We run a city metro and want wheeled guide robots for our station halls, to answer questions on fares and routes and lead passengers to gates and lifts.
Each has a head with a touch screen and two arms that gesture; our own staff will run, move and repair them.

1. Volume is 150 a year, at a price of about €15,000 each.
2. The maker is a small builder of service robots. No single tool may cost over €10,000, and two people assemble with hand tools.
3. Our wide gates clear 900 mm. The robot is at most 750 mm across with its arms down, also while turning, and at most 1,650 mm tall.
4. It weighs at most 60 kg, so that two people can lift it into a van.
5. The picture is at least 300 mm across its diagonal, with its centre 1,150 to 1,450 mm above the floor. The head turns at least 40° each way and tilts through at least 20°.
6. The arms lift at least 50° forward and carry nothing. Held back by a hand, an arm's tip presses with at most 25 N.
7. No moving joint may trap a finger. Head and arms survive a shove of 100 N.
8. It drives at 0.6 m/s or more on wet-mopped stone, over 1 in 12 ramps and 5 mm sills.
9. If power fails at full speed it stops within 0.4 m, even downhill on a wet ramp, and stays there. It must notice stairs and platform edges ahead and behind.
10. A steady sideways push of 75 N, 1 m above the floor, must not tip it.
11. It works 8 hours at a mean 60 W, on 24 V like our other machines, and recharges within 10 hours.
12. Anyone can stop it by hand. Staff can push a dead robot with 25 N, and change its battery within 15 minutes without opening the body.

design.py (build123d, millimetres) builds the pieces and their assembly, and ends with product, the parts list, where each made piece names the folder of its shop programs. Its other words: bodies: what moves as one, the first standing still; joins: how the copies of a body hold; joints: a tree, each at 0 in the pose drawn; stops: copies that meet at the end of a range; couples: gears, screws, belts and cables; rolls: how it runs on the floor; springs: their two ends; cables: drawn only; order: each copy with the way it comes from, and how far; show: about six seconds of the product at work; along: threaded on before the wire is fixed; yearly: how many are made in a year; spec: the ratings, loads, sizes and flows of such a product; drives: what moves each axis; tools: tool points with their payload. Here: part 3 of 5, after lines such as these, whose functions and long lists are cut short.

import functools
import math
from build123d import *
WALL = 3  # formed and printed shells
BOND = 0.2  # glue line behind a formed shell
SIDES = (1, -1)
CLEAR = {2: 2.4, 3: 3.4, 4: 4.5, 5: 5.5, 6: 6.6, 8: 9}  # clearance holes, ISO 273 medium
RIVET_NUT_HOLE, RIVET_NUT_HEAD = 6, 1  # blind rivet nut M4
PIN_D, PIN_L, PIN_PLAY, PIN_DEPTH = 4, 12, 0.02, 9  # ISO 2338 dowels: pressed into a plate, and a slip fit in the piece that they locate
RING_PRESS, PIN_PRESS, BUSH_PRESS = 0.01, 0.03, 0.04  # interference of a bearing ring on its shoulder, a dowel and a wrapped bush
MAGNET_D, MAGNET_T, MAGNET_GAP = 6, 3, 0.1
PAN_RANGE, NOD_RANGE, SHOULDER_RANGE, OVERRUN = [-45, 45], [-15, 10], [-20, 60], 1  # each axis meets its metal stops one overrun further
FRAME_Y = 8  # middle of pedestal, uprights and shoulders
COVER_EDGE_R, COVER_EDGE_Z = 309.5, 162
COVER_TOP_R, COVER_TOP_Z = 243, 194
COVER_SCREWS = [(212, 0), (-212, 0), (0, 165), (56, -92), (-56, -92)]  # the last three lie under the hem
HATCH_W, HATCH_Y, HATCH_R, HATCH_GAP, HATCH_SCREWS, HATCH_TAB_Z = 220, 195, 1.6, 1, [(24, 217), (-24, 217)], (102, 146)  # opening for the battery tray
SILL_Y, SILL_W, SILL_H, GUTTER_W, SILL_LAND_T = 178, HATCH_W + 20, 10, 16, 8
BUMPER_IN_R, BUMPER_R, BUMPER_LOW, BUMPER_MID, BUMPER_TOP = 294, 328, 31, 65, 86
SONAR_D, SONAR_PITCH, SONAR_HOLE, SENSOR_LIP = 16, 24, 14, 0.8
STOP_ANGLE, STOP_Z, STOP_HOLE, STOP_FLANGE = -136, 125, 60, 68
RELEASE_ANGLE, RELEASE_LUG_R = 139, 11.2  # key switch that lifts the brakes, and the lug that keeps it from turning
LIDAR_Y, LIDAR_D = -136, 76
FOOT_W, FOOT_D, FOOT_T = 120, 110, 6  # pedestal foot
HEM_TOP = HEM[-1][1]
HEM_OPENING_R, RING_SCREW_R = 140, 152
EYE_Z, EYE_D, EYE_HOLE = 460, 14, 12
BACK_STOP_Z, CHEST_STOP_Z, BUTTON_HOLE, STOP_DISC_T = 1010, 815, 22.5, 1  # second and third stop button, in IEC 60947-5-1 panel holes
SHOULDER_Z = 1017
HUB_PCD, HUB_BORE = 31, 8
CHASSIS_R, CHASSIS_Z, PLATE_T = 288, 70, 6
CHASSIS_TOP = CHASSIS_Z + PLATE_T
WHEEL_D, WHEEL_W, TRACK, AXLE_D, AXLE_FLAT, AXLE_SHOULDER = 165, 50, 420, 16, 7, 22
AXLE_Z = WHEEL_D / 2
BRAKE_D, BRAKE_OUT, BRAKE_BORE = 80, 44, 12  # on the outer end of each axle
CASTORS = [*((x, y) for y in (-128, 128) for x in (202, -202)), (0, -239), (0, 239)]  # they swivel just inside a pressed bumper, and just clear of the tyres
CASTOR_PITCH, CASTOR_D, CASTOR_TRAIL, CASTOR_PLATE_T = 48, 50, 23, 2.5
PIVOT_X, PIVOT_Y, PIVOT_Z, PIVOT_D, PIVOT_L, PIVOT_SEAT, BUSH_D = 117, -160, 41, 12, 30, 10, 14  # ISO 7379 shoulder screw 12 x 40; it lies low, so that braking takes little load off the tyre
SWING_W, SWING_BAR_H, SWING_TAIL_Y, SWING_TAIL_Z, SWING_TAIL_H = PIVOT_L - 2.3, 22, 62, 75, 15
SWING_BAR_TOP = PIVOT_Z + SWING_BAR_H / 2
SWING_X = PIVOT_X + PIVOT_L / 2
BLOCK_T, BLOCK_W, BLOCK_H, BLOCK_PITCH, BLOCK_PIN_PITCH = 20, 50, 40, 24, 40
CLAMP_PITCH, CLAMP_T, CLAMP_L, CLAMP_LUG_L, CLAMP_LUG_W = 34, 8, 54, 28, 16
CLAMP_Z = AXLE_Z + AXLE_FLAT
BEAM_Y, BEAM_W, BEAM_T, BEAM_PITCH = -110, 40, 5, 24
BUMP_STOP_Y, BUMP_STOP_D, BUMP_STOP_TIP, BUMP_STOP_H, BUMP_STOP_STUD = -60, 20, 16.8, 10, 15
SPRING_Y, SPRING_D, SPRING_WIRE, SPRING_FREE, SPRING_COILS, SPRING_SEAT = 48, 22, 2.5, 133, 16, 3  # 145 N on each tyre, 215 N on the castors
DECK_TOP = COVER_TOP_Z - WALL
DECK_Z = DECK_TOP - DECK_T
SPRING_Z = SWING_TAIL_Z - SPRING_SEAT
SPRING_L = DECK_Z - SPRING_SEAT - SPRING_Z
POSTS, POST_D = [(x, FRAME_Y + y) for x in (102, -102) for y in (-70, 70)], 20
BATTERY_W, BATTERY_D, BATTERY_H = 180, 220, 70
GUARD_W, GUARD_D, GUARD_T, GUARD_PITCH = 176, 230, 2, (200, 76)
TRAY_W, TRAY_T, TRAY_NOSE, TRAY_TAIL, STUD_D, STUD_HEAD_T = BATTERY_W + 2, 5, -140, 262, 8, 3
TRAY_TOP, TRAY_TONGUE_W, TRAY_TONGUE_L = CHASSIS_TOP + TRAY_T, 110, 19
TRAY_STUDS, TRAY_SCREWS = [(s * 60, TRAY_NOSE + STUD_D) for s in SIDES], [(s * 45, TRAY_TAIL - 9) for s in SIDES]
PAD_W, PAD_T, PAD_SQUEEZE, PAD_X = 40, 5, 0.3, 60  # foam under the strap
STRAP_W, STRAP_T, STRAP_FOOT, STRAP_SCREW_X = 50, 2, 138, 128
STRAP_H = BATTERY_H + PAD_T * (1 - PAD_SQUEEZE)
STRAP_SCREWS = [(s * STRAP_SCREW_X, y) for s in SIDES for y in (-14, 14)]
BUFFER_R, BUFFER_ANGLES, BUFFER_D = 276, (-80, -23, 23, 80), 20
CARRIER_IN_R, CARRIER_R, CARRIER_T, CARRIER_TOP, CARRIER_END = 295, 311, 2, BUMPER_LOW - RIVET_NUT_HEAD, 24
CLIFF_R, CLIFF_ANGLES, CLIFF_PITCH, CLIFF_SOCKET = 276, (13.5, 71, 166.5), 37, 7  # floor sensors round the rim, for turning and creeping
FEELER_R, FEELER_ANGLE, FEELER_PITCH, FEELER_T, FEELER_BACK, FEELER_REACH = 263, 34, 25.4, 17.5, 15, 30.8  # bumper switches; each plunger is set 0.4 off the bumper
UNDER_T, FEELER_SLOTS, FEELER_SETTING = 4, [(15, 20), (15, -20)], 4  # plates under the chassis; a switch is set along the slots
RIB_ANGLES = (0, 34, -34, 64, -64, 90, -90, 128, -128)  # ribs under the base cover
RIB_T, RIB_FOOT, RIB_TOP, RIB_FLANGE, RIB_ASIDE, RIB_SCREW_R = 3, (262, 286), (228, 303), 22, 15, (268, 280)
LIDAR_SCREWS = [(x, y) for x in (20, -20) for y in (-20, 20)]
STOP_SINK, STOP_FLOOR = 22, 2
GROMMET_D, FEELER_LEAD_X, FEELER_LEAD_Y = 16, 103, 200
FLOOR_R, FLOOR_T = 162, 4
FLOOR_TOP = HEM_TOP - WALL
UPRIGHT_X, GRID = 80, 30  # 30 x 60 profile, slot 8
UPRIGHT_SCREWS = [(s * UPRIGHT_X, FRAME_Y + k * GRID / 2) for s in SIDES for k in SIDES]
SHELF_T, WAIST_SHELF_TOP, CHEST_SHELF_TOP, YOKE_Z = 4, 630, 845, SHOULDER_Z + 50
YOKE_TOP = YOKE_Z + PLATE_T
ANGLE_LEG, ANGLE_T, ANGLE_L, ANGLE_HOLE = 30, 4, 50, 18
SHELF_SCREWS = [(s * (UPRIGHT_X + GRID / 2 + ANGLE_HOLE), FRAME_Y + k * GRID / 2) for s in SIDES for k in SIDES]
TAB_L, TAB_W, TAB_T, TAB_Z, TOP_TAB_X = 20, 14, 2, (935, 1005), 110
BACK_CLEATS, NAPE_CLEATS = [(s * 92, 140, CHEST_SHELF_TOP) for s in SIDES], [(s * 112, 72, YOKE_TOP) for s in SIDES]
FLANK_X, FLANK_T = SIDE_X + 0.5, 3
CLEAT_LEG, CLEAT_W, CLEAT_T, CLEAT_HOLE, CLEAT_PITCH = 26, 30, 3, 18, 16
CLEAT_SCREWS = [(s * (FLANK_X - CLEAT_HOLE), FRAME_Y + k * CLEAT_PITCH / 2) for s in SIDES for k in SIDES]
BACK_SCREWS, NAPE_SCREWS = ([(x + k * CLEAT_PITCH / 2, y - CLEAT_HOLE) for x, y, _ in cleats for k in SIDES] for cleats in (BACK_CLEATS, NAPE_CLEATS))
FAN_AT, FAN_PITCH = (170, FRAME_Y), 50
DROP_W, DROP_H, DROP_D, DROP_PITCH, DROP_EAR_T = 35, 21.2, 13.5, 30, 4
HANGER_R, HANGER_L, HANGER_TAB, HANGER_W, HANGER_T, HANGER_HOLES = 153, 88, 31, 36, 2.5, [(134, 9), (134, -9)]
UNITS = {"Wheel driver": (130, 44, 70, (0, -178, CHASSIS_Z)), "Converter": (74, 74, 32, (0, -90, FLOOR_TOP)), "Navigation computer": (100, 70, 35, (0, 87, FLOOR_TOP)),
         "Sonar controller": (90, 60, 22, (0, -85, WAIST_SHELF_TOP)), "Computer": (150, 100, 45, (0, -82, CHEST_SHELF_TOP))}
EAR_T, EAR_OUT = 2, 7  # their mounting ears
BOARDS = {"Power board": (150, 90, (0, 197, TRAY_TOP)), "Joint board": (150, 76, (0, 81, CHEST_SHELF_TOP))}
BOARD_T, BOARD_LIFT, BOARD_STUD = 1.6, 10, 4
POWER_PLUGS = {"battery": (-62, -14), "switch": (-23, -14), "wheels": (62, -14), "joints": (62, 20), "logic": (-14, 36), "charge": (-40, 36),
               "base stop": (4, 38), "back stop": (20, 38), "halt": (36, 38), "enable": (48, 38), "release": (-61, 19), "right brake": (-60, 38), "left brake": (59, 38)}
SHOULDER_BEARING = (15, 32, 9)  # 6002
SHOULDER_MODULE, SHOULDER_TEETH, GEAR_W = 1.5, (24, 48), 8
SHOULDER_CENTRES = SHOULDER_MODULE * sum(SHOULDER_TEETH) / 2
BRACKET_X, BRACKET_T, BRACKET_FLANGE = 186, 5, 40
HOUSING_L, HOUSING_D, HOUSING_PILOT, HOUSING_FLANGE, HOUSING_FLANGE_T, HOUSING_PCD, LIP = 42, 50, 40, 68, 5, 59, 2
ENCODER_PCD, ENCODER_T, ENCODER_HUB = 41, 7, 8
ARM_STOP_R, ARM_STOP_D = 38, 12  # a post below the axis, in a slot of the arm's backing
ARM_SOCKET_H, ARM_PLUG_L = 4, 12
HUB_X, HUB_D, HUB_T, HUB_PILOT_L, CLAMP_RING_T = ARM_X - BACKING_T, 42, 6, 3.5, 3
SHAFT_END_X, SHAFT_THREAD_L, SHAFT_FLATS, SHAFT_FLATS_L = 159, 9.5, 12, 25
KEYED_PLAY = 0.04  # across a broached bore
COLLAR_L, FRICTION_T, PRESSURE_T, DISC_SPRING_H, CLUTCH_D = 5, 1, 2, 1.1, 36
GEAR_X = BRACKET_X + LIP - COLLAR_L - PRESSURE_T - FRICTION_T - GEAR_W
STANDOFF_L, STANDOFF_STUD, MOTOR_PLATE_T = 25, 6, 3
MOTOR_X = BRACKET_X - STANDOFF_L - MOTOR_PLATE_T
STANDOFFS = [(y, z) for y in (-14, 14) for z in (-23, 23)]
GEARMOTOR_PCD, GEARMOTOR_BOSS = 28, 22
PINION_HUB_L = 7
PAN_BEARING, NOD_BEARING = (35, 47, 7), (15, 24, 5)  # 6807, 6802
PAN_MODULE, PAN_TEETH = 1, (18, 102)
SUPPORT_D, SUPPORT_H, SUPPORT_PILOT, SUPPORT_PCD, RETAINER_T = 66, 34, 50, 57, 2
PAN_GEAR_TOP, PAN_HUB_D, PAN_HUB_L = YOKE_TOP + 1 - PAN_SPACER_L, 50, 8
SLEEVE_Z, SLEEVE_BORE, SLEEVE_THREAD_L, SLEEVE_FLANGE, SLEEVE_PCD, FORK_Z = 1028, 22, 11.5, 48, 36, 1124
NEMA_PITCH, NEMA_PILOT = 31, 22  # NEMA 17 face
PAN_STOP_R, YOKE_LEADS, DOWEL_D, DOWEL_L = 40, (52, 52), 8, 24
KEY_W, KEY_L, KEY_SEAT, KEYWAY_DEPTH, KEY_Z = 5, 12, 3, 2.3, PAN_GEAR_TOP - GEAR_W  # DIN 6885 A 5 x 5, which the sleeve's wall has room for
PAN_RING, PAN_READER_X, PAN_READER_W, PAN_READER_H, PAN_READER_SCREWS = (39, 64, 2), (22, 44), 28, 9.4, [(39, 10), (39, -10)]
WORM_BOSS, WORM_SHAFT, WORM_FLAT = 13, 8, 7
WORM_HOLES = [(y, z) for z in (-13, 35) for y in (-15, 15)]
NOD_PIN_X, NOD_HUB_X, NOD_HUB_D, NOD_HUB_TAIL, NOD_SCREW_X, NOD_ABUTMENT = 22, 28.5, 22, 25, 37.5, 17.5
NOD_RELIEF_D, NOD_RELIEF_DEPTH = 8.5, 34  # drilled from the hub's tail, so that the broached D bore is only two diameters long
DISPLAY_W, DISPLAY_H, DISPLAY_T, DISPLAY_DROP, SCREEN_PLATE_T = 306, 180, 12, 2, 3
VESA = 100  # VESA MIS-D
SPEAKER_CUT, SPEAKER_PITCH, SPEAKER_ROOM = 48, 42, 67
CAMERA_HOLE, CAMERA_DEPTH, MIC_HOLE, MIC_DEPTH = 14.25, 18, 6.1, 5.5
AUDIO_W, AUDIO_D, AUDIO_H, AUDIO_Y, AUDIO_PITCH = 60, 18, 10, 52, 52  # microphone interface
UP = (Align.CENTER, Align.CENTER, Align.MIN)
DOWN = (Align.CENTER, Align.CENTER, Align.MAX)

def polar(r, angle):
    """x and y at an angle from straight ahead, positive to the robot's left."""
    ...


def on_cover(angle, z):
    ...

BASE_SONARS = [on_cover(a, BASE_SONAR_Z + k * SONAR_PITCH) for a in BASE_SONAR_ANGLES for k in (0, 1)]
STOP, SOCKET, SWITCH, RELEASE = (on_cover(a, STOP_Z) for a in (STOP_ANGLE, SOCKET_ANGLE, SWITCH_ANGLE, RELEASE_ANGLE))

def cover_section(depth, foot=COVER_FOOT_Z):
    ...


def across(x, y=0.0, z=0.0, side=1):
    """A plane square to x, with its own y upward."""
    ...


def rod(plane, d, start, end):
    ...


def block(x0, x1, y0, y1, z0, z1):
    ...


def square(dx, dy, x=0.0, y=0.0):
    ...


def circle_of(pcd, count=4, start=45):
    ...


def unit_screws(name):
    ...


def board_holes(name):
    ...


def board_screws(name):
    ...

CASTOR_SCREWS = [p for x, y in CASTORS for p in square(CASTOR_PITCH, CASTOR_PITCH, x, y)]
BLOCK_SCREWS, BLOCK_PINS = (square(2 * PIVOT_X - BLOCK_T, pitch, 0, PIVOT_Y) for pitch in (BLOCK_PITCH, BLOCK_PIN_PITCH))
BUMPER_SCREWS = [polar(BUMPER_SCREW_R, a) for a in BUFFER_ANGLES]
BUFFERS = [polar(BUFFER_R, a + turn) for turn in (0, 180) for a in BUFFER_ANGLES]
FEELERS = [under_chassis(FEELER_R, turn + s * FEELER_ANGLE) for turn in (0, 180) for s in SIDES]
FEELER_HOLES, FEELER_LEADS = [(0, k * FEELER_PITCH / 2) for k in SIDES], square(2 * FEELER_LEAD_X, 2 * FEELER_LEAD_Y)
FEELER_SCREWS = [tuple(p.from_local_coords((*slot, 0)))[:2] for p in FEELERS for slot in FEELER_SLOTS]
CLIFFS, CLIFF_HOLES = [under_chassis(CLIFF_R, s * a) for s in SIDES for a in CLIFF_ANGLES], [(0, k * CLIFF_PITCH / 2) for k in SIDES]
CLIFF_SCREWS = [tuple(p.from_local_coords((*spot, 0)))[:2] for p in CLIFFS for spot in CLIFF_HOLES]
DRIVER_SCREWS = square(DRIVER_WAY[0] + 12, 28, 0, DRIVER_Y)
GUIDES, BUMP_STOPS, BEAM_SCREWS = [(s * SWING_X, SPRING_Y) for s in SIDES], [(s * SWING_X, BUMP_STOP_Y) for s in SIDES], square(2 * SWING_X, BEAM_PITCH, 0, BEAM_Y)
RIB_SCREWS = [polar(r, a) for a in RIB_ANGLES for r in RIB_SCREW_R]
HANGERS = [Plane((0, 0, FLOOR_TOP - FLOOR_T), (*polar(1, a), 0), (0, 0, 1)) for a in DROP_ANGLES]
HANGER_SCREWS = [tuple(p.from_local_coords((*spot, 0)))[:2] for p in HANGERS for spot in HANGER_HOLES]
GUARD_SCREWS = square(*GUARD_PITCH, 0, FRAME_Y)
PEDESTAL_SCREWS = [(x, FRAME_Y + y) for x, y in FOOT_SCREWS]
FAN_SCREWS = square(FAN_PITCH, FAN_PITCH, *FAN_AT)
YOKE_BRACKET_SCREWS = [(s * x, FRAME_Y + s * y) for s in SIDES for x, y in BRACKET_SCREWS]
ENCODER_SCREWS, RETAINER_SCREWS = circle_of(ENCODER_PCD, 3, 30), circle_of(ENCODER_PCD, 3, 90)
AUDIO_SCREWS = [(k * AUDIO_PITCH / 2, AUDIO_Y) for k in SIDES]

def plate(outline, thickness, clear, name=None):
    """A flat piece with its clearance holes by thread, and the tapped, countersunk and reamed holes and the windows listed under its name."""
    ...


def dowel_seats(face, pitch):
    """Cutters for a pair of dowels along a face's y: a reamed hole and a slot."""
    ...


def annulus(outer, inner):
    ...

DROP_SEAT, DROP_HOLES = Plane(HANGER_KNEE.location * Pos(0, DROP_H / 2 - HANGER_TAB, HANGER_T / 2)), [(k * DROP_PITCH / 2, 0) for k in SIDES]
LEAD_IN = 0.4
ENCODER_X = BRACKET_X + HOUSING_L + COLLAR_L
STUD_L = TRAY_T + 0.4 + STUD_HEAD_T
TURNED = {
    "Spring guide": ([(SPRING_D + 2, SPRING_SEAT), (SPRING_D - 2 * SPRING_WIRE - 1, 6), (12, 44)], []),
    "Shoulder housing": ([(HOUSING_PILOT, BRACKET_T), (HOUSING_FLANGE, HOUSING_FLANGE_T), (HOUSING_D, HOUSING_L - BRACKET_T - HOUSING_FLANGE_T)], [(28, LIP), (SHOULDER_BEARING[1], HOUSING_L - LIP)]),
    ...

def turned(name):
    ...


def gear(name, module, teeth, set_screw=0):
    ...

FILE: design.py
def make_shoulder_gear():
    return gear("Shoulder gear", SHOULDER_MODULE, SHOULDER_TEETH[1])


def make_shoulder_pinion():
    return gear("Shoulder pinion", SHOULDER_MODULE, SHOULDER_TEETH[0], 4)


def make_pan_pinion():
    return gear("Pan pinion", PAN_MODULE, PAN_TEETH[0], 3)


def make_pan_gear():
    with BuildPart() as wheel:
        add(gear("Pan gear", PAN_MODULE, PAN_TEETH[1], 4))
        Box(PAN_BEARING[0] / 2 + KEYWAY_DEPTH, KEY_W, GEAR_W + PAN_HUB_L, align=(Align.MIN, Align.CENTER, Align.MIN), mode=Mode.SUBTRACT)  # keyway, under the set screw
        with Locations((0, PAN_STOP_R)):  # for the stop dowel
            Hole((DOWEL_D - PIN_PRESS) / 2)
    return wheel.part


def make_spring_guide():
    with BuildPart() as guide:
        add(turned("Spring guide"))
        Cylinder(3, 16, align=UP, mode=Mode.SUBTRACT)
    return guide.part


def make_arm_stop_post():
    with BuildPart() as post:
        add(turned("Arm stop post"))
        Cylinder(3, 14, align=UP, mode=Mode.SUBTRACT)
    return post.part


def make_shoulder_housing():
    with BuildPart() as housing:
        add(turned("Shoulder housing"))
        with Locations(*circle_of(HOUSING_PCD)):
            Hole(CLEAR[4] / 2)
        with Locations(*[(x, y, HOUSING_L) for x, y in RETAINER_SCREWS]):
            Cylinder(2, 10, align=DOWN, mode=Mode.SUBTRACT)
    return housing.part


def clutch_shaft(name, flats_l):
    """A hollow shaft with two flats along its threaded end."""
    with BuildPart() as shaft:
        add(turned(name))
        with Locations((0, 0, TURNED[name][1][0][1])), GridLocations(0, SHAFT_FLATS + 5, 1, 2):
            Box(CLUTCH_D, 5, flats_l, align=DOWN, mode=Mode.SUBTRACT)
    return shaft.part


NOD_BORE_L = TURNED["Nod hub"][1][0][1] - NOD_RELIEF_DEPTH + 0.3 * NOD_RELIEF_D  # up to the rim of the drill's point


def nod_hub_bore():
    """Fits the worm motor's D shaft."""
    with BuildSketch() as bore:
        Circle((WORM_SHAFT + KEYED_PLAY) / 2)
        split(bisect_by=Plane.YZ.offset(WORM_FLAT - (WORM_SHAFT - KEYED_PLAY) / 2), keep=Keep.BOTTOM)
    return bore.sketch


def make_nod_hub():
    length, r = TURNED["Nod hub"][1][0][1], NOD_RELIEF_D / 2
    tip = length - NOD_RELIEF_DEPTH
    with BuildPart() as hub:
        add(clutch_shaft("Nod hub", NOD_HUB_TAIL))
        with BuildSketch(Plane.XZ):
            Polygon((0, tip), (r, NOD_BORE_L), (r, length - LEAD_IN), (r + LEAD_IN, length), (0, length), align=None)
        revolve(axis=Axis.Z, mode=Mode.SUBTRACT)
        extrude(nod_hub_bore(), NOD_BORE_L, dir=(0, 0, 1), mode=Mode.SUBTRACT)
        add(rod(across(0, 0, NOD_SCREW_X - NOD_HUB_X), 4, 0, NOD_HUB_D / 2), mode=Mode.SUBTRACT)
    return hub.part


def make_tray_stud():
    return turned("Tray stud")


def make_shoulder_shaft():
    with BuildPart() as shaft:
        add(clutch_shaft("Shoulder shaft", SHAFT_FLATS_L))
        with Locations(*circle_of(HUB_PCD)):
            Hole(2)
    return shaft.part


def make_neck_support():
    with BuildPart() as support:
        add(turned("Neck support"))
        with Locations(*circle_of(SUPPORT_PCD)):
            Hole(CLEAR[4] / 2)
    return support.part


def make_neck_sleeve():
    with BuildPart() as sleeve:
        add(turned("Neck sleeve"))
        with Locations(*circle_of(SLEEVE_PCD)):
            Cylinder(2, 9, align=UP, mode=Mode.SUBTRACT)
        add(dowel_seats(Plane.XY, SLEEVE_PCD), mode=Mode.SUBTRACT)
        with BuildSketch(across(PAN_BEARING[0] / 2, 0, FORK_Z - KEY_Z)):
            SlotOverall(KEY_L + 0.2, KEY_W, rotation=90)
        extrude(amount=-KEY_SEAT, mode=Mode.SUBTRACT)
    return sleeve.part


def make_shoulder_inner_spacer():
    return turned("Shoulder inner spacer")


def make_shoulder_outer_spacer():
    return turned("Shoulder outer spacer")


def make_thrust_collar():
    return turned("Thrust collar")


def make_pan_inner_spacer():
    return turned("Pan inner spacer")


def make_pan_outer_spacer():
    return turned("Pan outer spacer")


def make_nod_pin():
    with BuildPart() as pin:
        add(turned("Nod pin"))
        Cylinder(MAGNET_D / 2 + 0.05, MAGNET_T, align=UP, mode=Mode.SUBTRACT)  # for the angle sensor's magnet
    return pin.part


def make_stop_cup():
    """Sinks the stop button into the base cover, with room for fingers round it; its flange takes a kick to the cover's outside."""
    with BuildPart() as cover:
        revolve(cover_section(-BOND / 2), Axis.Z)
    with BuildPart() as cup:
        with Locations((0, 0, 1.5)):
            Cylinder(STOP_FLANGE / 2, 6, align=DOWN)
        fillet(cup.edges().group_by(Axis.Z)[-1], 1)
        add(STOP.location.inverse() * cover.part, mode=Mode.SUBTRACT)
        add(disc(STOP_HOLE - BOND, -STOP_SINK - STOP_FLOOR, 1))
        add(disc(STOP_HOLE - 4, -STOP_SINK, 2), mode=Mode.SUBTRACT)
        Hole(BUTTON_HOLE / 2)
    return cup.part


def make_wheel_spring():
    """A compression spring at its fitted length."""
    return plate(annulus(SPRING_D, SPRING_D - 2 * SPRING_WIRE), SPRING_L, {})


def bare_board(name):
    with BuildPart() as board:
        Box(*BOARDS[name][:2], BOARD_T, align=UP)
        with Locations(*board_holes(name)):
            Hole(1.6)
    return board.part


def make_power_board():
    x, y = POWER_PLUGS["switch"]
    with BuildPart() as board:
        add(bare_board("Power board"))
        with Locations((x + 3, y)), GridLocations(0, 12.3, 1, 2):  # pegs of the Mega-Fit header
            Hole(1.5)
    return board.part


def make_joint_board():
    return bare_board("Joint board")


# ---------------------------------------------------------------- bought pieces

HEADS = {"ISO4762": {2: (3.8, 2, 1.5), 3: (5.5, 3, 2.5), 4: (7, 4, 3), 5: (8.5, 5, 4), 6: (10, 6, 5), 8: (13, 8, 6)},  # diameter, height, key
         "ISO7380": {4: (7.6, 2.2, 2.5), 6: (10.5, 3.3, 4)}, "ISO10642": {3: (6.72, 0, 2), 4: (8.96, 0, 2.5), 6: (13.44, 0, 4)},
         "ISO4026": {3: (3, 0, 1.5), 4: (4, 0, 2)}}


@functools.cache
def make_screw(kind, d, length):
    head, high, key = HEADS[kind][d]
    with BuildPart() as screw:
        Cylinder(d / 2, length, align=DOWN)
        chamfer(screw.edges().group_by(Axis.Z)[0], 0.1 * d)
        if kind == "ISO10642":
            Cone(d / 2, head / 2, (head - d) / 2, align=DOWN)
        elif high:
            Cylinder(head / 2, high, align=UP)
            chamfer(screw.edges().group_by(Axis.Z)[-1], high * (0.1 if kind == "ISO4762" else 0.55))
        with BuildSketch(Plane.XY.offset(high)):
            RegularPolygon(key / 2, 6, major_radius=False)
        extrude(amount=-0.45 * d, mode=Mode.SUBTRACT)
    return screw.part


def solid(adds, cuts=()):
    """The outside of a bought piece, from plain bodies."""
    with BuildPart() as piece:
        add(list(adds))
        if cuts:
            add(list(cuts), mode=Mode.SUBTRACT)
    return piece.part


def disc(d, start, end, at=(0, 0)):
    return rod(Plane((*at, 0)), d, start, end)


def hexagon(flats, start, end):
    return Solid.extrude(Face(Wire.make_polygon([(*polar(flats / math.sqrt(3), 30 + 60 * k), start) for k in range(6)])), (0, 0, end - start))


def make_ring(bore, outer, high):
    return solid([disc(outer, 0, high)], [disc(bore, 0, high)])


def make_magnet(d):
    return solid([disc(d, 0, MAGNET_T)])


def make_dowel(d, length):
    with BuildPart() as dowel:
        Cylinder(d / 2, length, align=UP)
        chamfer(dowel.edges().filter_by(GeomType.CIRCLE), d / 10)
    return dowel.part


def make_key():
    with BuildPart() as key:
        with BuildSketch():
            SlotOverall(KEY_L, KEY_W)
        extrude(amount=KEY_W)
        chamfer(key.faces().filter_by(Plane.XY).edges(), 0.3)
    return key.part


def make_foam_pad():
    return solid([block(-PAD_W / 2, PAD_W / 2, -PAD_W / 2, PAD_W / 2, -PAD_T, 0)])


def make_nut(d, flats, high):
    return solid([hexagon(flats, 0, high)], [disc(d, 0, high)])


def make_lock_nut(d, outer, high):
    return solid([disc(outer, 0, high)], [disc(d, 0, high), *(Rot(0, 0, 90 * k) * block(outer / 2 - 2, outer, -2, 2, 0, high) for k in range(4))])


def make_standoff(d, flats, high, stud):
    return solid([hexagon(flats, 0, high), disc(d, -stud, 0)], [disc(d, high - 2.25 * d, high)])


def make_slot_nut():
    return solid([block(-6, 6, -8, 8, -6.6, -2.2), block(-3.9, 3.9, -8, 8, -2.2, -0.6)], [disc(5, -7, 0)])


def make_inner_ring(bore, outer, wide):
    return make_ring(bore, bore + 0.32 * (outer - bore), wide)


def make_outer_ring(bore, outer, wide):
    shield = outer - 0.3 * (outer - bore)
    return solid([disc(outer, 0, wide)], [disc(bore + 0.32 * (outer - bore) + 0.1, 0, wide), disc(shield, 0, 0.3), disc(shield, wide - 0.3, wide)])


def make_pivot_bush():
    return solid([disc(BUSH_D + BUSH_PRESS, -12, 0), disc(20, 0, 1)], [disc(PIVOT_D + 0.05, -12, 1)])


def make_plain_bush(d, long, collar=1.5):
    return solid([disc(d - BOND, -long, 0), disc(d + 3, 0, collar)], [disc(d - 2.4, -long, collar)])


def make_cable_bush():
    with BuildPart() as bush:
        add(make_plain_bush(GROMMET_D, PLATE_T + 0.2))
        with Locations((0, 0, -PLATE_T - 0.2)):
            Cone(GROMMET_D / 2 - 0.4, GROMMET_D / 2 + 0.4, 2, align=DOWN)  # barbs
            Cylinder(GROMMET_D / 2 - 1.2, 2, align=DOWN, mode=Mode.SUBTRACT)
        with PolarLocations(GROMMET_D / 2, 6):
            Box(4, 2, 2 * PLATE_T, align=DOWN, mode=Mode.SUBTRACT)
    return bush.part


def make_rivet_nut():
    return solid([disc(9, 0, RIVET_NUT_HEAD), disc(RIVET_NUT_HOLE - 0.1, -10, 0)], [disc(4, -10, 0), disc(4.7, -5.5, RIVET_NUT_HEAD)])


def make_arm_socket():
    return solid([disc(HUB_BORE - BOND, -8, 0), disc(HUB_BORE + 3, 0, ARM_SOCKET_H)], [disc(5, -1, ARM_SOCKET_H)])


def make_arm_plug():
    return solid([disc(5, -ARM_SOCKET_H, 0), disc(6.5, 0, ARM_PLUG_L)])


def make_pivot_screw():
    return solid([disc(18, 0, 9), disc(PIVOT_D - 0.02, -PIVOT_L - PIVOT_SEAT, 0), disc(10, -PIVOT_L - PIVOT_SEAT - 16, 0)], [hexagon(6, 4, 9)])


def make_castor_plate():
    with BuildPart() as top:
        Box(60, 60, CASTOR_PLATE_T, align=DOWN)
        fillet(top.edges().filter_by(Axis.Z), 5)
        add([disc(36, -5.8, -2), disc(8, -12.4, -2), disc(11.6, -14, -12.2)])  # upper race and riveted king pin
        with GridLocations(CASTOR_PITCH, CASTOR_PITCH, 2, 2):
            Hole(3.1)
    return top.part

CASTOR_AXLE = across(0, CASTOR_TRAIL, CASTOR_D / 2 - CHASSIS_Z)


def make_castor_fork():
    with BuildPart() as fork:
        with BuildSketch(Plane.YZ) as side:
            Polygon((-20, -10), (-20, -18), (CASTOR_TRAIL - 1, -56), (CASTOR_TRAIL + 11, -49), (20, -10), align=None)
            fillet(side.vertices().filter_by_position(Axis.Y, -60, -40), 6)
        extrude(amount=14.5, both=True)
        add(block(-12.5, 12.5, -30, 40, -60, -12), mode=Mode.SUBTRACT)
        add([disc(40, -10, -6), rod(CASTOR_AXLE, 6, -18, 18), CASTOR_AXLE * hexagon(9.6, 14.5, 18.4), CASTOR_AXLE * hexagon(9.6, -18.4, -14.5)])
        add(disc(8.2, -13, 0), mode=Mode.SUBTRACT)
    return fork.part


def make_castor_wheel():
    with BuildPart() as wheel:
        add(rod(CASTOR_AXLE, CASTOR_D, -10, 10))
        fillet(wheel.edges().filter_by(GeomType.CIRCLE), 3.2)
        add(rod(CASTOR_AXLE, 15, -12.3, 12.3))
        add(rod(CASTOR_AXLE, 6.2, -13, 13), mode=Mode.SUBTRACT)
    return wheel.part


def make_hub_stator():
    end, shoulder = PIVOT_X - 1 - TRACK / 2, SWING_X + SWING_W / 2 - TRACK / 2
    return solid([disc(AXLE_D, end, 0), disc(AXLE_SHOULDER, shoulder, 0), disc(118, -15, 15), disc(BRAKE_BORE, 0, BRAKE_OUT)], [block(AXLE_FLAT, 12, -9, 9, end, shoulder)])


def make_hub_wheel():
    with BuildPart() as wheel:
        Cylinder(WHEEL_D / 2, WHEEL_W)
        fillet(wheel.edges().filter_by(GeomType.CIRCLE), 12)
        add([disc(132, 22, 26), disc(132, -26, -22), disc(119, -15.1, 15.1), disc(AXLE_SHOULDER + 0.1, -26, 0), disc(BRAKE_BORE + 0.1, 0, 26)], mode=Mode.SUBTRACT)
    return wheel.part


def make_hub_brake():
    return solid([disc(BRAKE_D, 22.5, BRAKE_OUT)], [disc(BRAKE_BORE, 0, BRAKE_OUT)])


def make_battery():
    with BuildPart() as pack:
        Box(BATTERY_W, BATTERY_D, BATTERY_H, align=UP)
        fillet(pack.edges().filter_by(Axis.Z), 6)
        add(block(-76, -52, BATTERY_D / 2, BATTERY_D / 2 + 8, 54, 64))  # XT60 socket
    return pack.part


def make_unit(name):
    """A finned electronics box with a mounting ear on each side; its sockets are on the top."""
    w, d, h, (x, y, _) = UNITS[name]
    ears = block(-w / 2 - 2 * EAR_OUT, w / 2 + 2 * EAR_OUT, 4 - d / 2, d / 2 - 4, 0, EAR_T)
    grooves = [block(u - 2, u + 2, -d / 4, d / 4, h - 4, h) for u in range(12 - w // 2, w // 2 - 8, 10)]
    return solid([block(-w / 2, w / 2, -d / 2, d / 2, 0, h), ears], [*grooves, *(disc(CLEAR[4], 0, EAR_T, (u - x, v - y)) for u, v in unit_screws(name))])


BUFFER_H = CHASSIS_Z - CARRIER_TOP


def make_buffer():
    return solid([disc(BUFFER_D, 0, BUFFER_H)], [disc(6, 0, 8), disc(6, BUFFER_H - 8, BUFFER_H)])


def make_bump_stop():
    return solid([Solid.make_cone(BUMP_STOP_D / 2, BUMP_STOP_TIP / 2, BUMP_STOP_H), disc(6, -BUMP_STOP_STUD, 0)])


def make_bumper_switch():
    axis = across(0, 0, FEELER_T / 2)
    with BuildPart() as switch:
        add([block(-FEELER_BACK, 9.2, -24.6, 24.6, 0, FEELER_T), rod(axis, 12, 0, FEELER_REACH - 7.5), rod(axis, 8, 0, FEELER_REACH)])
        fillet(switch.edges().sort_by(Axis.X)[-1], 3)
        add([disc(4.2, 0, FEELER_T, p) for p in FEELER_HOLES], mode=Mode.SUBTRACT)
    return switch.part


def make_lidar():
    with BuildPart() as lidar:
        add([disc(LIDAR_D, 0, 18), disc(LIDAR_D - 4, 18, 41)])
        fillet(lidar.edges().group_by(Axis.Z)[-1], 4)
        add([disc(3, 0, 6, p) for p in LIDAR_SCREWS], mode=Mode.SUBTRACT)
    return lidar.part


def make_cliff_sensor():
    return solid([block(-6.5, 6.5, -14.75, 14.75, 0, 13.5), block(-3.75, 3.75, -22.25, 22.25, 0, 1.5), disc(CLIFF_SOCKET, -PLATE_T - 2, 0)],
                 [*(disc(3.2, 0, 1.5, p) for p in CLIFF_HOLES), *(disc(7, 12.5, 13.5, (0, k * 9)) for k in SIDES)])


def make_drop_sensor():
    return solid([block(-12.5, 12.5, -DROP_H / 2, DROP_H / 2, 0, DROP_D), block(-DROP_W / 2, DROP_W / 2, -4, 4, 0, DROP_EAR_T)],
                 [*(disc(2.2, 0, DROP_EAR_T, p) for p in DROP_HOLES), *(disc(10, DROP_D - 1, DROP_D, (k * 6, 0)) for k in SIDES)])


def make_sonar():
    return solid([disc(SONAR_HOLE - 0.1, -11, 0), disc(SONAR_D, 0, SENSOR_LIP)], [disc(SONAR_D - 4, 0, 1) - disc(5, 0, 1)])


def make_eye():
    return solid([disc(EYE_HOLE - 0.1, -16, 0), disc(EYE_D, 0, SENSOR_LIP)], [disc(10, 0.2, 1)])


def make_stop_body():
    return solid([disc(29.5, 0, 11), disc(22, -13, 0)], [disc(18.3, 5.2, 11)])


def make_stop_head():
    with BuildPart() as head:
        add([disc(40, 20, 39), disc(18, 10.2, 21)])
        fillet(head.edges().group_by(Axis.Z)[-1], 9.5)
    return head.part


def make_stop_contacts():
    return solid([block(-14.75, 14.75, -14.75, 14.75, -19, -13), block(-10, 10, -19, 19, -47, -19)])


def make_charge_socket():
    return solid([disc(19, 0, 2), disc(16, -14, 7), disc(9, -19, 0)], [disc(12.5, 0, 7)])


def make_main_switch():
    return solid([disc(23, 0, 2), disc(20, -18, 0), disc(16, 2, 5), block(-5, 5, -3, 3, -27, -18)])


def make_release_switch():
    """With its key drawn out."""
    with BuildPart() as head:
        Cylinder(15, 9, align=UP)
        chamfer(head.edges().group_by(Axis.Z)[-1], 1.5)
        add([disc(22, -16, 0), block(-1.5, 1.5, RELEASE_LUG_R - 1.5, RELEASE_LUG_R + 1.5, -2, 0)])
        add([disc(16, -16, -2), disc(19.4, 8, 9) - disc(19, 8, 9), block(-1, 1, -4, 4, 2, 9)], mode=Mode.SUBTRACT)
    return head.part


def make_release_contacts():
    return solid([block(-15, 15, -17, 17, -20, -16), *(block(k * 5, k * 15, -20, 20, -45, -20) for k in SIDES)])


def make_fan():
    return solid([block(-30, 30, -30, 30, 0, 15) - disc(57, 0, 15), disc(26, 0, 2), block(-29, 29, -1.5, 1.5, 0, 2), block(-1.5, 1.5, -29, 29, 0, 2), disc(8, 0, 12)],
                 [disc(CLEAR[4], 0, 15, p) for p in square(FAN_PITCH, FAN_PITCH)])


def make_fan_rotor():
    return solid([disc(26, 2.5, 14), *(Rot(0, 0, 360 * k / 7) * Pos(0, 0, 8.3) * Rot(35, 0, 0) * block(10, 27, -7, 7, -0.4, 0.4) for k in range(7))], [disc(8.1, 2, 12.1)])


def make_gearmotor():
    return solid([disc(36, -39.5, 0), disc(35.8, -96.5, -39), disc(GEARMOTOR_BOSS, 0, 2.5), disc(11.5, -98.5, -96), *(block(x - 0.25, x + 0.25, -1.6, 1.6, -102.5, -96) for x in (-11.8, 11.8))],
                 [disc(8.2, -7, 3), *(disc(3, -7, 0, p) for p in circle_of(GEARMOTOR_PCD))])


def make_motor_shaft(d, flat, inside, out, cut):
    return solid([disc(d, -inside, out)], [block(flat - d / 2, d, -d, d, out - cut, out)])


def make_stepper():
    with BuildPart() as motor:
        Box(42.3, 42.3, 48, align=DOWN)
        chamfer(motor.edges().filter_by(Axis.Z), 4.5)
        add(disc(NEMA_PILOT, 0, 2))
        add([disc(5.2, -7, 2), *(disc(3, -4.5, 0, p) for p in square(NEMA_PITCH, NEMA_PITCH))], mode=Mode.SUBTRACT)
    return motor.part


def make_worm_motor():
    can = Plane((0, 40, -16.5), z_dir=(0, 1, 0))
    return solid([block(-20, 20, -18, 40, -33, 0), disc(WORM_BOSS, 0, 1), rod(can, 31.5, 0, 52), rod(can, 12.6, 52, 54.4), *(block(x - 0.25, x + 0.25, 91, 100, -18, -15) for x in (-10.4, 10.4))],
                 [disc(8.1, -33, 1), *(disc(4, -6, 0, p) for p in WORM_HOLES)])


def make_encoder_reader():
    return solid([disc(HOUSING_D, 0, ENCODER_T)], [disc(29, 0, ENCODER_T), *(disc(CLEAR[3], 0, ENCODER_T, p) for p in ENCODER_SCREWS)])


def make_encoder_ring():
    return solid([disc(19.5, 0, ENCODER_HUB), disc(28.4, 1, 6)], [disc(SHOULDER_BEARING[0] + 0.04, 0, ENCODER_HUB)])


def make_disc_spring(high):
    with BuildPart() as spring:
        with BuildSketch(Plane.XZ):
            Polygon((15.75, 0), (15.75, 0.8), (8.15, high), (8.15, high - 0.8), align=None)
        revolve(axis=Axis.Z)
    return spring.part


def make_nod_sensor():
    return solid([block(-20, 20, -18, 12, -9, 0)], [disc(13, -4, 0), *(disc(4, -7, 0, p) for p in WORM_HOLES[:2])])


def make_pan_reader():
    return solid([block(*PAN_READER_X, -PAN_READER_W / 2, PAN_READER_W / 2, -PAN_READER_H, 0)], [disc(3, -6, 0, p) for p in PAN_READER_SCREWS])


def make_display():
    return solid([block(-DISPLAY_W / 2, DISPLAY_W / 2, -DISPLAY_H / 2 - DISPLAY_DROP, DISPLAY_H / 2 - DISPLAY_DROP, -DISPLAY_T, 0), block(-20, 20, -36, 36, -DISPLAY_T - 9, -1)],
                 [disc(4, -DISPLAY_T, 6 - DISPLAY_T, p) for p in square(VESA, VESA)])


def make_camera():
    return solid([disc(14, -CAMERA_DEPTH, -2)], [disc(8, -2.8, 0)])


def make_microphone():
    return solid([disc(6, -MIC_DEPTH, -0.5)])


def make_microphone_interface():
    return solid([block(-AUDIO_W / 2, AUDIO_W / 2, AUDIO_Y - AUDIO_D / 2, AUDIO_Y + AUDIO_D / 2, -AUDIO_H, 0)], [disc(3, -7, 0, p) for p in AUDIO_SCREWS])


def make_speaker():
    with BuildPart() as speaker:
        Box(52, 52, 1, align=UP)
        fillet(speaker.edges().filter_by(Axis.Z), 5)
        Cone(15, SPEAKER_CUT / 2 - 0.5, 18, align=DOWN)
        add([disc(40, -32, -18), disc(48, 1, 2.6)])
        with Locations((0, 0, 2.6)):
            Cone(7, 21, 10, align=DOWN, mode=Mode.SUBTRACT)
        with GridLocations(SPEAKER_PITCH, SPEAKER_PITCH, 2, 2):
            Hole(CLEAR[3] / 2)
    return speaker.part


# ---------------------------------------------------------------- where each copy sits, and in which order it comes

PLACES, BODIES, JOINS, JOINTS, SCREWS = {}, {"chassis": []}, [], [], {}
SCREW_NAMES = {"ISO4762": "Cap screw", "ISO7380": "Button screw", "ISO10642": "Countersunk screw", "ISO4026": "Set screw"}
CAP, BUTTON, SUNK, GRUB = SCREW_NAMES
HERE, FLIP = Location(), Rot(180, 0, 0)
ABOVE, BELOW, AHEAD, BEHIND = (0, 0, 1), (0, 0, -1), (0, -1, 0), (0, 1, 0)
HAND = {1: "left", -1: "right"}


def put(piece, places=HERE, body="chassis"):
    """Notes copies of a piece, and gives their names."""
    names = []
    for place in places if isinstance(places, list) else [places]:
        PLACES.setdefault(piece, []).append(place.location if isinstance(place, Plane) else place)
        names.append(f"{piece}-{len(PLACES[piece])}")
    BODIES.setdefault(body, []).extend(names)
    return names


def triple(v):
    return [round(c, 5) for c in Vector(v)]


def axis_of(copy):
    piece, _, number = copy.rpartition("-")
    return Plane(PLACES[piece][int(number) - 1]).z_dir


def step(copies, travel, way=1):
    """They come from that way; 1 or -1 is along their own z."""
    return {"put": copies, "from": triple(axis_of(copies[0]) * way if way in SIDES else way), "travel": travel}


def moves(copies, *path):
    return {"put": copies, "path": [triple(p) for p in path]}


def aside(name, steps, *path):
    """A group that is built on the bench, and then brought in."""
    return [{"group": name, "steps": steps}, moves(["@" + name], *path)]


def screws(kind, d, length, places, body="chassis"):
    size = f"M{d}x{length}"
    SCREWS[f"{SCREW_NAMES[kind]} {size}"] = (kind, d, length)
    return step(put(f"{SCREW_NAMES[kind]} {size}", places, body), length + 2)


def on(spots, z, frame=HERE):
    return [frame * Pos(x, y, z) for x, y in spots]


def under(spots, z, frame=HERE):
    return [place * FLIP for place in on(spots, z, frame)]


def joined(copies, to, how="glue"):
    JOINS.extend([copy, to[0], how] for copy in copies)
    return copies


def attracted(magnets, others):
    JOINS.extend([a, b, "magnet"] for a, b in zip(magnets, others))
    return magnets


def hinge(name, base, at, axis, moving=None, **more):
    JOINTS.append({"name": name, "type": "hinge", "on": base, "moves": moving or name, "at": triple(at), "axis": triple(axis), **more})
    return moving or name


def bearing(name, place, outer_body, inner_body):
    return put(f"{name} outer ring", place, outer_body) + put(f"{name} inner ring", place, inner_body)


def fit_unit(name):
    at = UNITS[name][3]
    return [step(put(name, Pos(*at)), 60), screws(CAP, 4, 6, on(unit_screws(name), at[2] + EAR_T))]


def fit_board(name):
    x, y, z = BOARDS[name][2]
    return [step(put("Board standoff", on(board_screws(name), z)), 10), step(put(name, Pos(x, y, z + BOARD_LIFT)), 40), screws(CAP, 3, 6, on(board_screws(name), z + BOARD_LIFT + BOARD_T))]


def fit_sonars(planes, shell, body="chassis"):
    return [step(joined(put("Sonar", p, body), shell), 20) for p in planes]


def fit_loom_bush(place, host):
    return step(joined(put("Loom bush", place), host), 10)


def fit_dowels(places, host, body="chassis"):
    return step(joined(put("Locating dowel", places, body), host, "press"), PIN_L)


def fit_stop(name, panel, thickness):
    JOINTS.append({"name": name, "type": "slide", "on": "chassis", "moves": name, "at": triple(panel.origin), "axis": triple(-panel.z_dir), "range": [0, 5]})
    return [step(put("Stop button body", panel) + put("Stop button head", panel, name), 50),
            step(put("Stop button nut", panel.offset(-thickness - 6)), 15, -1), step(put("Stop button contacts", panel), 15, -1)]


def fit_castors():
    steps = []
    for k, (x, y) in enumerate(CASTORS, 1):
        place = Pos(x, y, CHASSIS_Z)
        fork = hinge(f"castor {k} swivel", "chassis", (x, y, CHASSIS_Z), ABOVE)
        wheel = hinge(f"castor {k} wheel", fork, (x, y + CASTOR_TRAIL, CASTOR_D / 2), (1, 0, 0))
        steps.append(step(put("Castor plate", place) + put("Castor fork", place, fork) + put("Castor wheel", place, wheel), 30, BELOW))
    return [*steps, screws(BUTTON, 6, 8, under(CASTOR_SCREWS, CHASSIS_Z - CASTOR_PLATE_T))]


def swing(y, z, to):
    """The turn of a swing arm that brings its point (y, z) to a height."""
    reach = math.hypot(y - PIVOT_Y, z - PIVOT_Z)
    return round(math.degrees(math.asin((to - PIVOT_Z) / reach) - math.asin((z - PIVOT_Z) / reach)), 2)


SWING_RANGE = [swing(CLAMP_LUG_W / 2, CLAMP_Z, CHASSIS_TOP), -swing(BUMP_STOP_Y + BUMP_STOP_TIP / 2, CHASSIS_Z - BUMP_STOP_H, SWING_BAR_TOP)]  # 13 down and 12 up at the tyre; a 1 in 12 ramp asks 10


def fit_swing_arms():
    """Both arms and their twist beam come up from below as one."""
    bench = [{"put": put("Twist beam", Pos(0, 0, SWING_BAR_TOP))}]
    for s in SIDES:
        body = hinge(f"{HAND[s]} suspension", "chassis", (s * SWING_X, PIVOT_Y, PIVOT_Z), (1, 0, 0), range=SWING_RANGE)
        arm = put("Swing arm", across(s * SWING_X), body)
        bushes = [step(joined(put("Pivot bush", across(s * SWING_X + k * SWING_W / 2, PIVOT_Y, PIVOT_Z, k), body), arm, "press"), 15) for k in SIDES]
        bench += [*aside(f"{HAND[s]} swing arm", [{"put": arm}, *bushes], (0, 0, -50)), screws(CAP, 5, 16, on([p for p in BEAM_SCREWS if p[0] * s > 0], SWING_BAR_TOP + BEAM_T), body)]
    return [step(put("Bump stop", under(BUMP_STOPS, CHASSIS_Z)), 20),
            step(put("Pivot block", [Plane((s * (PIVOT_X - BLOCK_T / 2), PIVOT_Y, CHASSIS_Z), (s, 0, 0), BELOW) for s in SIDES]), 40), screws(CAP, 6, 20, on(BLOCK_SCREWS, CHASSIS_TOP)),
            *aside("swing arms", bench, (0, 0, -80)), *(step(put("Pivot screw", across(s * (PIVOT_X + PIVOT_L), PIVOT_Y, PIVOT_Z, s)), 60) for s in SIDES)]


def fit_wheel(s):
    body, hub = f"{HAND[s]} suspension", Plane((s * TRACK / 2, 0, AXLE_Z), ABOVE, (s, 0, 0))
    wheel = hinge(f"{HAND[s]} wheel", body, hub.origin, (1, 0, 0))
    return [step(put("Hub motor stator", hub, body) + put("Hub motor brake", hub, body) + put("Hub motor wheel", hub, wheel), 120, ABOVE),
            step(put("Axle clamp", Plane((s * SWING_X, 0, CLAMP_Z), (s, 0, 0), ABOVE), body), 20),
            screws(CAP, 6, 20, on([(s * SWING_X, k * CLAMP_PITCH / 2) for k in SIDES], CLAMP_Z + CLAMP_T), body)]


def fit_feeler(k):
    seat = FEELERS[k].location
    bench = [{"put": put("Switch plate", seat * Pos(0, 0, UNDER_T) * FLIP)}, step(put("Bumper switch", seat * Pos(0, 0, UNDER_T)), 20),
             screws(SUNK, 4, 25, under(FEELER_HOLES, 0, seat)), step(put("Nut M4", on(FEELER_HOLES, UNDER_T + FEELER_T, seat)), 8)]
    return aside(f"bumper switch {k + 1}", bench, (0, 0, -30))


def fit_bumper(turn):
    frame, low = Rot(0, 0, turn), CARRIER_TOP - CARRIER_T
    seats = BUFFERS[:len(BUFFER_ANGLES)]
    shell = put("Bumper", frame)  # it gives up to 6 mm on its buffers, and is listed with the chassis
    bench = [{"put": shell}, step(joined(put("Rivet nut M4", under(BUMPER_SCREWS, BUMPER_LOW, frame)), shell, "crimp"), 14),
             step(put("Bumper carrier", frame * Pos(0, 0, low)), 20, BELOW), screws(BUTTON, 4, 16, under(BUMPER_SCREWS, low, frame)),
             step(put("Rubber buffer", on(seats, CARRIER_TOP, frame)), 60), screws(BUTTON, 6, 8, under(seats, low, frame))]
    return [*aside("rear bumper" if turn else "front bumper", bench, (*polar(120, turn), 0)), screws(SUNK, 6, 12, on(seats, CHASSIS_TOP, frame))]


def fit_tray():
    """Battery and power board go in through the hatch, over the rear bumper."""
    frame = Pos(0, 0, TRAY_TOP) * Rot(0, 0, 90)
    strap = put("Battery strap", frame)
    pads = joined(put("Foam pad", on([(s * PAD_X, 0) for s in SIDES], STRAP_H, frame)), strap)
    bench = [{"put": put("Battery tray", Pos(0, 0, CHASSIS_TOP))}, step(put("Battery", Pos(0, 0, TRAY_TOP)), 20),
             *aside("strap", [{"put": strap}, step(pads, 100, BELOW)], (0, 0, 110)), screws(CAP, 4, 6, on(STRAP_SCREWS, STRAP_T, frame)), *fit_board("Power board")]
    return [*aside("tray", bench, (0, 2 * STUD_D + 2, 0), (0, 0, BUMPER_TOP + 1 - CHASSIS_TOP), (0, 460, 0)), screws(CAP, 4, 10, on(TRAY_SCREWS, TRAY_TOP)),
            moves(put("Base hatch"), (0, 0, 2), (0, 130, 0)), screws(BUTTON, 4, 12, on(HATCH_SCREWS, COVER_TOP_Z))]


def fit_base():
    chassis, low = put("Chassis plate", Pos(0, 0, CHASSIS_Z)), CHASSIS_Z - UNDER_T
    steps = [{"put": chassis}, step(joined(put("Cable bush", on(FEELER_LEADS, CHASSIS_TOP)), chassis, "snap"), 12), fit_dowels(under(BLOCK_PINS, CHASSIS_TOP), chassis),
             *aside("driver", [{"put": put("Driver plate", Pos(0, 0, low))}, *fit_unit("Wheel driver")], (0, 0, -80)), screws(CAP, 4, 10, under(DRIVER_SCREWS, low)),
             *fit_swing_arms(), *fit_castors(), *fit_wheel(1), *fit_wheel(-1),
             *(move for k in range(len(FEELERS)) for move in fit_feeler(k)), screws(CAP, 4, 10, under(FEELER_SCREWS, low)), *fit_bumper(0), *fit_bumper(180),
             step(put("Cliff sensor", CLIFFS), 20), screws(CAP, 3, 6, under(CLIFF_SCREWS, CHASSIS_Z - 1.5)),
             step(put("Cover rib", [Plane((0, 0, CHASSIS_TOP), (*polar(1, a), 0), (*polar(1, a - 90), 0)).offset(-RIB_ASIDE) for a in RIB_ANGLES]), 20, ABOVE),
             screws(CAP, 4, 8, on(RIB_SCREWS, CHASSIS_TOP + RIB_T)),
             step(put("Tray stud", under(TRAY_STUDS, CHASSIS_TOP + STUD_L)), 20, ABOVE), screws(CAP, 4, 14, on(TRAY_STUDS, CHASSIS_TOP + STUD_L)),
             step(put("Deck post", on(POSTS, CHASSIS_TOP)), 110), screws(CAP, 6, 20, under(POSTS, CHASSIS_Z)), step(put("Wheel spring", on(GUIDES, SPRING_Z)), 80)]
    board, guard = put("Deck", Pos(0, 0, DECK_Z)), DECK_Z - BOARD_LIFT - GUARD_T
    deck = [{"put": board}, fit_loom_bush(Pos(0, 0, DECK_Z) * Rot(0, 180, 0), board), step(put("Spring guide", under(GUIDES, DECK_Z)), 20), screws(SUNK, 6, 20, on(GUIDES, DECK_TOP)),
            step(put("Lidar", Pos(0, LIDAR_Y, DECK_TOP)), 20), screws(CAP, 3, 12, under(LIDAR_SCREWS, DECK_Z, Pos(0, LIDAR_Y))),
            step(put("Board standoff", under(GUARD_SCREWS, DECK_Z)), 10), step(put("Loom guard", Pos(0, 0, guard)), 20, -1), screws(CAP, 3, 6, under(GUARD_SCREWS, guard))]
    steps += [*aside("deck", deck, (0, 0, 90)), screws(SUNK, 6, 20, on(POSTS, DECK_TOP))]
    cover, sill = put("Base cover"), put("Hatch sill", Pos(0, 0, DECK_TOP))
    nuts = joined(put("Nut M4", on(HATCH_SCREWS, DECK_TOP - SILL_LAND_T)), sill)
    edge = math.degrees(math.asin(HATCH_W / 2 / COVER_EDGE_R))
    tabs = put("Lip tab", [on_cover(180 + s * edge, z).offset(-WALL - TAB_T - BOND) for s in SIDES for z in HATCH_TAB_Z])
    bench = [{"put": cover}, step(joined(tabs, cover), 80, BELOW), *fit_sonars(BASE_SONARS, cover), step(joined(put("Stop cup", STOP), cover), 40),
             *fit_stop("stop button", STOP.offset(-STOP_SINK), STOP_FLOOR), step(joined(sill, cover), 110, BELOW), step(nuts, 10, BELOW),
             step(put("Charge socket", SOCKET), 25), step(put("Socket nut", SOCKET.offset(-WALL - 3.2)), 22, -1),
             step(put("Main switch", SWITCH), 32), step(put("Switch nut", SWITCH.offset(-WALL - 3.3)), 30, -1),
             step(put("Release switch", RELEASE), 25), step(put("Release switch nut", RELEASE.offset(-WALL - 5.4)), 20, -1), step(put("Release switch contacts", RELEASE), 15, -1)]
    return [*steps, *aside("base cover", bench, (0, 0, 160)), screws(BUTTON, 4, 10, on(COVER_SCREWS, COVER_TOP_Z)), *fit_tray()]


def fit_shelf(name, top):
    face, z = UPRIGHT_X + GRID / 2, top - SHELF_T
    slots = {s: [across(s * face, FRAME_Y + k * GRID / 2, z - ANGLE_HOLE, s) for k in SIDES] for s in SIDES}
    steps = [step(put("Slot nut", slots[1] + slots[-1]), YOKE_Z - z + 30, ABOVE)]
    for s in SIDES:
        steps += [step(put("Shelf angle", Plane((s * face, FRAME_Y, z), (s, 0, 0), (0, s, 0))), 30, (s, 0, 0)), screws(CAP, 5, 12, [p.offset(ANGLE_T) for p in slots[s]])]
    board = put(name, Pos(0, 0, z))
    return [*steps, step(board, YOKE_Z - z + 10), screws(CAP, 4, 8, on(SHELF_SCREWS, top)), fit_loom_bush(Pos(0, 0, top), board)]


def fit_frame():
    foot, tube = put("Pedestal foot", Pos(0, 0, DECK_TOP)), put("Pedestal tube", Pos(0, FRAME_Y, DECK_TOP + FOOT_T))
    floor = put("Torso floor", Pos(0, 0, FLOOR_TOP - FLOOR_T))
    joined(foot + floor, tube, "weld")  # MAG fillet welds
    column = [{"put": foot}, step(tube, 20), step(floor, 20), step(put("Upright", [Pos(s * UPRIGHT_X, FRAME_Y, FLOOR_TOP) for s in SIDES]), 20),
              screws(CAP, 8, 25, under(UPRIGHT_SCREWS, FLOOR_TOP - FLOOR_T)), step(put("Sensor hanger", HANGERS), 20, BELOW), screws(CAP, 4, 6, under(HANGER_SCREWS, FLOOR_TOP - FLOOR_T - HANGER_T))]
    for seat in (p.location * DROP_SEAT.location for p in HANGERS):
        column += [step(put("Drop sensor", seat), 20), screws(CAP, 2, 6, on(DROP_HOLES, DROP_EAR_T, seat))]
    return [*aside("column", column, (0, 0, 60)), screws(CAP, 8, 16, on(PEDESTAL_SCREWS, DECK_TOP + FOOT_T)), fit_loom_bush(Pos(0, 0, FLOOR_TOP), floor),
            step(put("Skirt hem"), 850), step(put("Trim ring"), 720), screws(CAP, 4, 10, on(circle_of(2 * RING_SCREW_R), HEM_TOP + WALL)),
            *fit_unit("Converter"), *fit_unit("Navigation computer"), *fit_shelf("Waist shelf", WAIST_SHELF_TOP), *fit_unit("Sonar controller"),
            *fit_shelf("Chest shelf", CHEST_SHELF_TOP), *fit_unit("Computer"), *fit_board("Joint board"),
            step(put("Fan", Pos(*FAN_AT, CHEST_SHELF_TOP)) + put("Fan rotor", Pos(*FAN_AT, CHEST_SHELF_TOP), hinge("fan", "chassis", (*FAN_AT, CHEST_SHELF_TOP), ABOVE)), 30),
            screws(CAP, 4, 20, on(FAN_SCREWS, CHEST_SHELF_TOP + 15)),
            step(put("Cleat", [Plane((s * FLANK_X, FRAME_Y, CHEST_SHELF_TOP), (s, 0, 0), ABOVE) for s in SIDES]), 20), step(put("Cleat", [Plane(p, BEHIND, ABOVE) for p in BACK_CLEATS]), 20),
            screws(CAP, 4, 8, on(CLEAT_SCREWS + BACK_SCREWS, CHEST_SHELF_TOP + CLEAT_T))]


def fit_clutch(seat, wheel, body, springs):
    """Two keyed washers grip the wheel under disc springs, whose fitted height sets the slip; z runs from the seat to the nut."""
    steps, z = [], 0  # the wheel turns on its shaft only when overloaded, so both are listed in one body
    for piece, thick in (("Pressure washer", PRESSURE_T), ("Friction disc", FRICTION_T), (None, GEAR_W), ("Friction disc", FRICTION_T), ("Pressure washer", PRESSURE_T),
                         *springs, ("Clutch nut", 0)):
        place = Pos(0, 0, z) if thick >= 0 else Pos(0, 0, z - thick) * FLIP  # a negative height turns a spring over
        steps.append(step(put(piece, seat * place, body) if piece else wheel, 40, triple(Plane(seat).z_dir)))
        z += abs(thick)
    return steps


def fit_shoulder(s):
    """Gear motor, 2:1 spur pair, clutch that slips at 5.5 N m, hollow shaft in two bearings, stop post, output encoder."""
    def out(x, y=0.0):
        return across(s * x, FRAME_Y + s * y, SHOULDER_Z, s).location
    arm = hinge(f"{HAND[s]} shoulder", "chassis", out(BRACKET_X + HOUSING_L / 2).position, (-1, 0, 0), f"{HAND[s]} arm", range=SHOULDER_RANGE)
    rotor = hinge(f"{HAND[s]} shoulder pinion", "chassis", out(MOTOR_X, SHOULDER_CENTRES).position, (-1, 0, 0))
    seat, mouth, wide = BRACKET_X + LIP, BRACKET_X + HOUSING_L, SHOULDER_BEARING[2]
    motor, mesh = out(MOTOR_X, SHOULDER_CENTRES), Rot(0, 0, 180 / SHOULDER_TEETH[0])
    pinion = out(GEAR_X + GEAR_W + 0.5, SHOULDER_CENTRES) * mesh * FLIP
    shaft = put("Shoulder shaft", out(HUB_X + HUB_PILOT_L) * FLIP, arm)
    drive = [{"put": put("Motor plate", motor)}, step(put("Shoulder motor", motor) + put("Shoulder motor shaft", motor * mesh, rotor), 25, -1),
             screws(CAP, 3, 8, on(circle_of(GEARMOTOR_PCD), MOTOR_PLATE_T, motor)), step(put("Shoulder pinion", pinion, rotor), 20, -1),
             screws(GRUB, 4, 6, pinion * across(3 + 6, 0, GEAR_W + 1 + PINION_HUB_L / 2).location, rotor)]
    stop = [{"put": put("Shoulder retainer", out(mouth))}, step(put("Arm stop post", out(ENCODER_X) * Pos(0, -ARM_STOP_R)), 10), screws(CAP, 6, 16, under([(0, -ARM_STOP_R)], 0, out(mouth)))]
    bench = [{"put": put("Shoulder bracket", out(BRACKET_X))}, step(put("Shoulder housing", out(BRACKET_X)), 20),
             screws(CAP, 4, 10, on(circle_of(HOUSING_PCD), BRACKET_T + HOUSING_FLANGE_T, out(BRACKET_X))),
             step(bearing("Shoulder bearing", out(seat), "chassis", arm), 45), step(put("Shoulder outer spacer", out(seat + wide)), 40),
             step(put("Shoulder inner spacer", out(seat + wide), arm), 40), step(bearing("Shoulder bearing", out(mouth - wide), "chassis", arm), 15),
             *aside(f"{HAND[s]} arm stop", stop, (20 * s, 0, 0)), screws(SUNK, 4, 12, on(RETAINER_SCREWS, 0, out(ENCODER_X))), step(put("Thrust collar", out(mouth), arm), 15),
             step(put("Encoder reader", out(ENCODER_X)) + put("Encoder ring", out(ENCODER_X), arm), 25), screws(CAP, 3, 10, on(ENCODER_SCREWS, ENCODER_T, out(ENCODER_X))),
             step(shaft, 90, -1), step(put("Thrust collar", out(seat - COLLAR_L), arm), 45, -1),
             *fit_clutch(out(seat - COLLAR_L) * FLIP, put("Shoulder gear", out(GEAR_X), arm), arm, [("Disc spring", DISC_SPRING_H)]),
             step(joined(put("Arm socket", out(HUB_X + HUB_PILOT_L), arm), shaft), 12), step(joined(put("Arm cable bush", out(SHAFT_END_X) * FLIP, arm), shaft), 10),
             step(put("Motor standoff", under(STANDOFFS, STANDOFF_L + MOTOR_PLATE_T, motor)), 40),
             *aside(f"{HAND[s]} shoulder motor", drive, (-50 * s, 0, 0)), screws(CAP, 4, 10, under(STANDOFFS, 0, motor))]
    return [*aside(f"{HAND[s]} shoulder drive", bench, (0, 0, -100)), screws(CAP, 5, 10, on([p for p in YOKE_BRACKET_SCREWS if p[0] * s > 0], YOKE_TOP))]
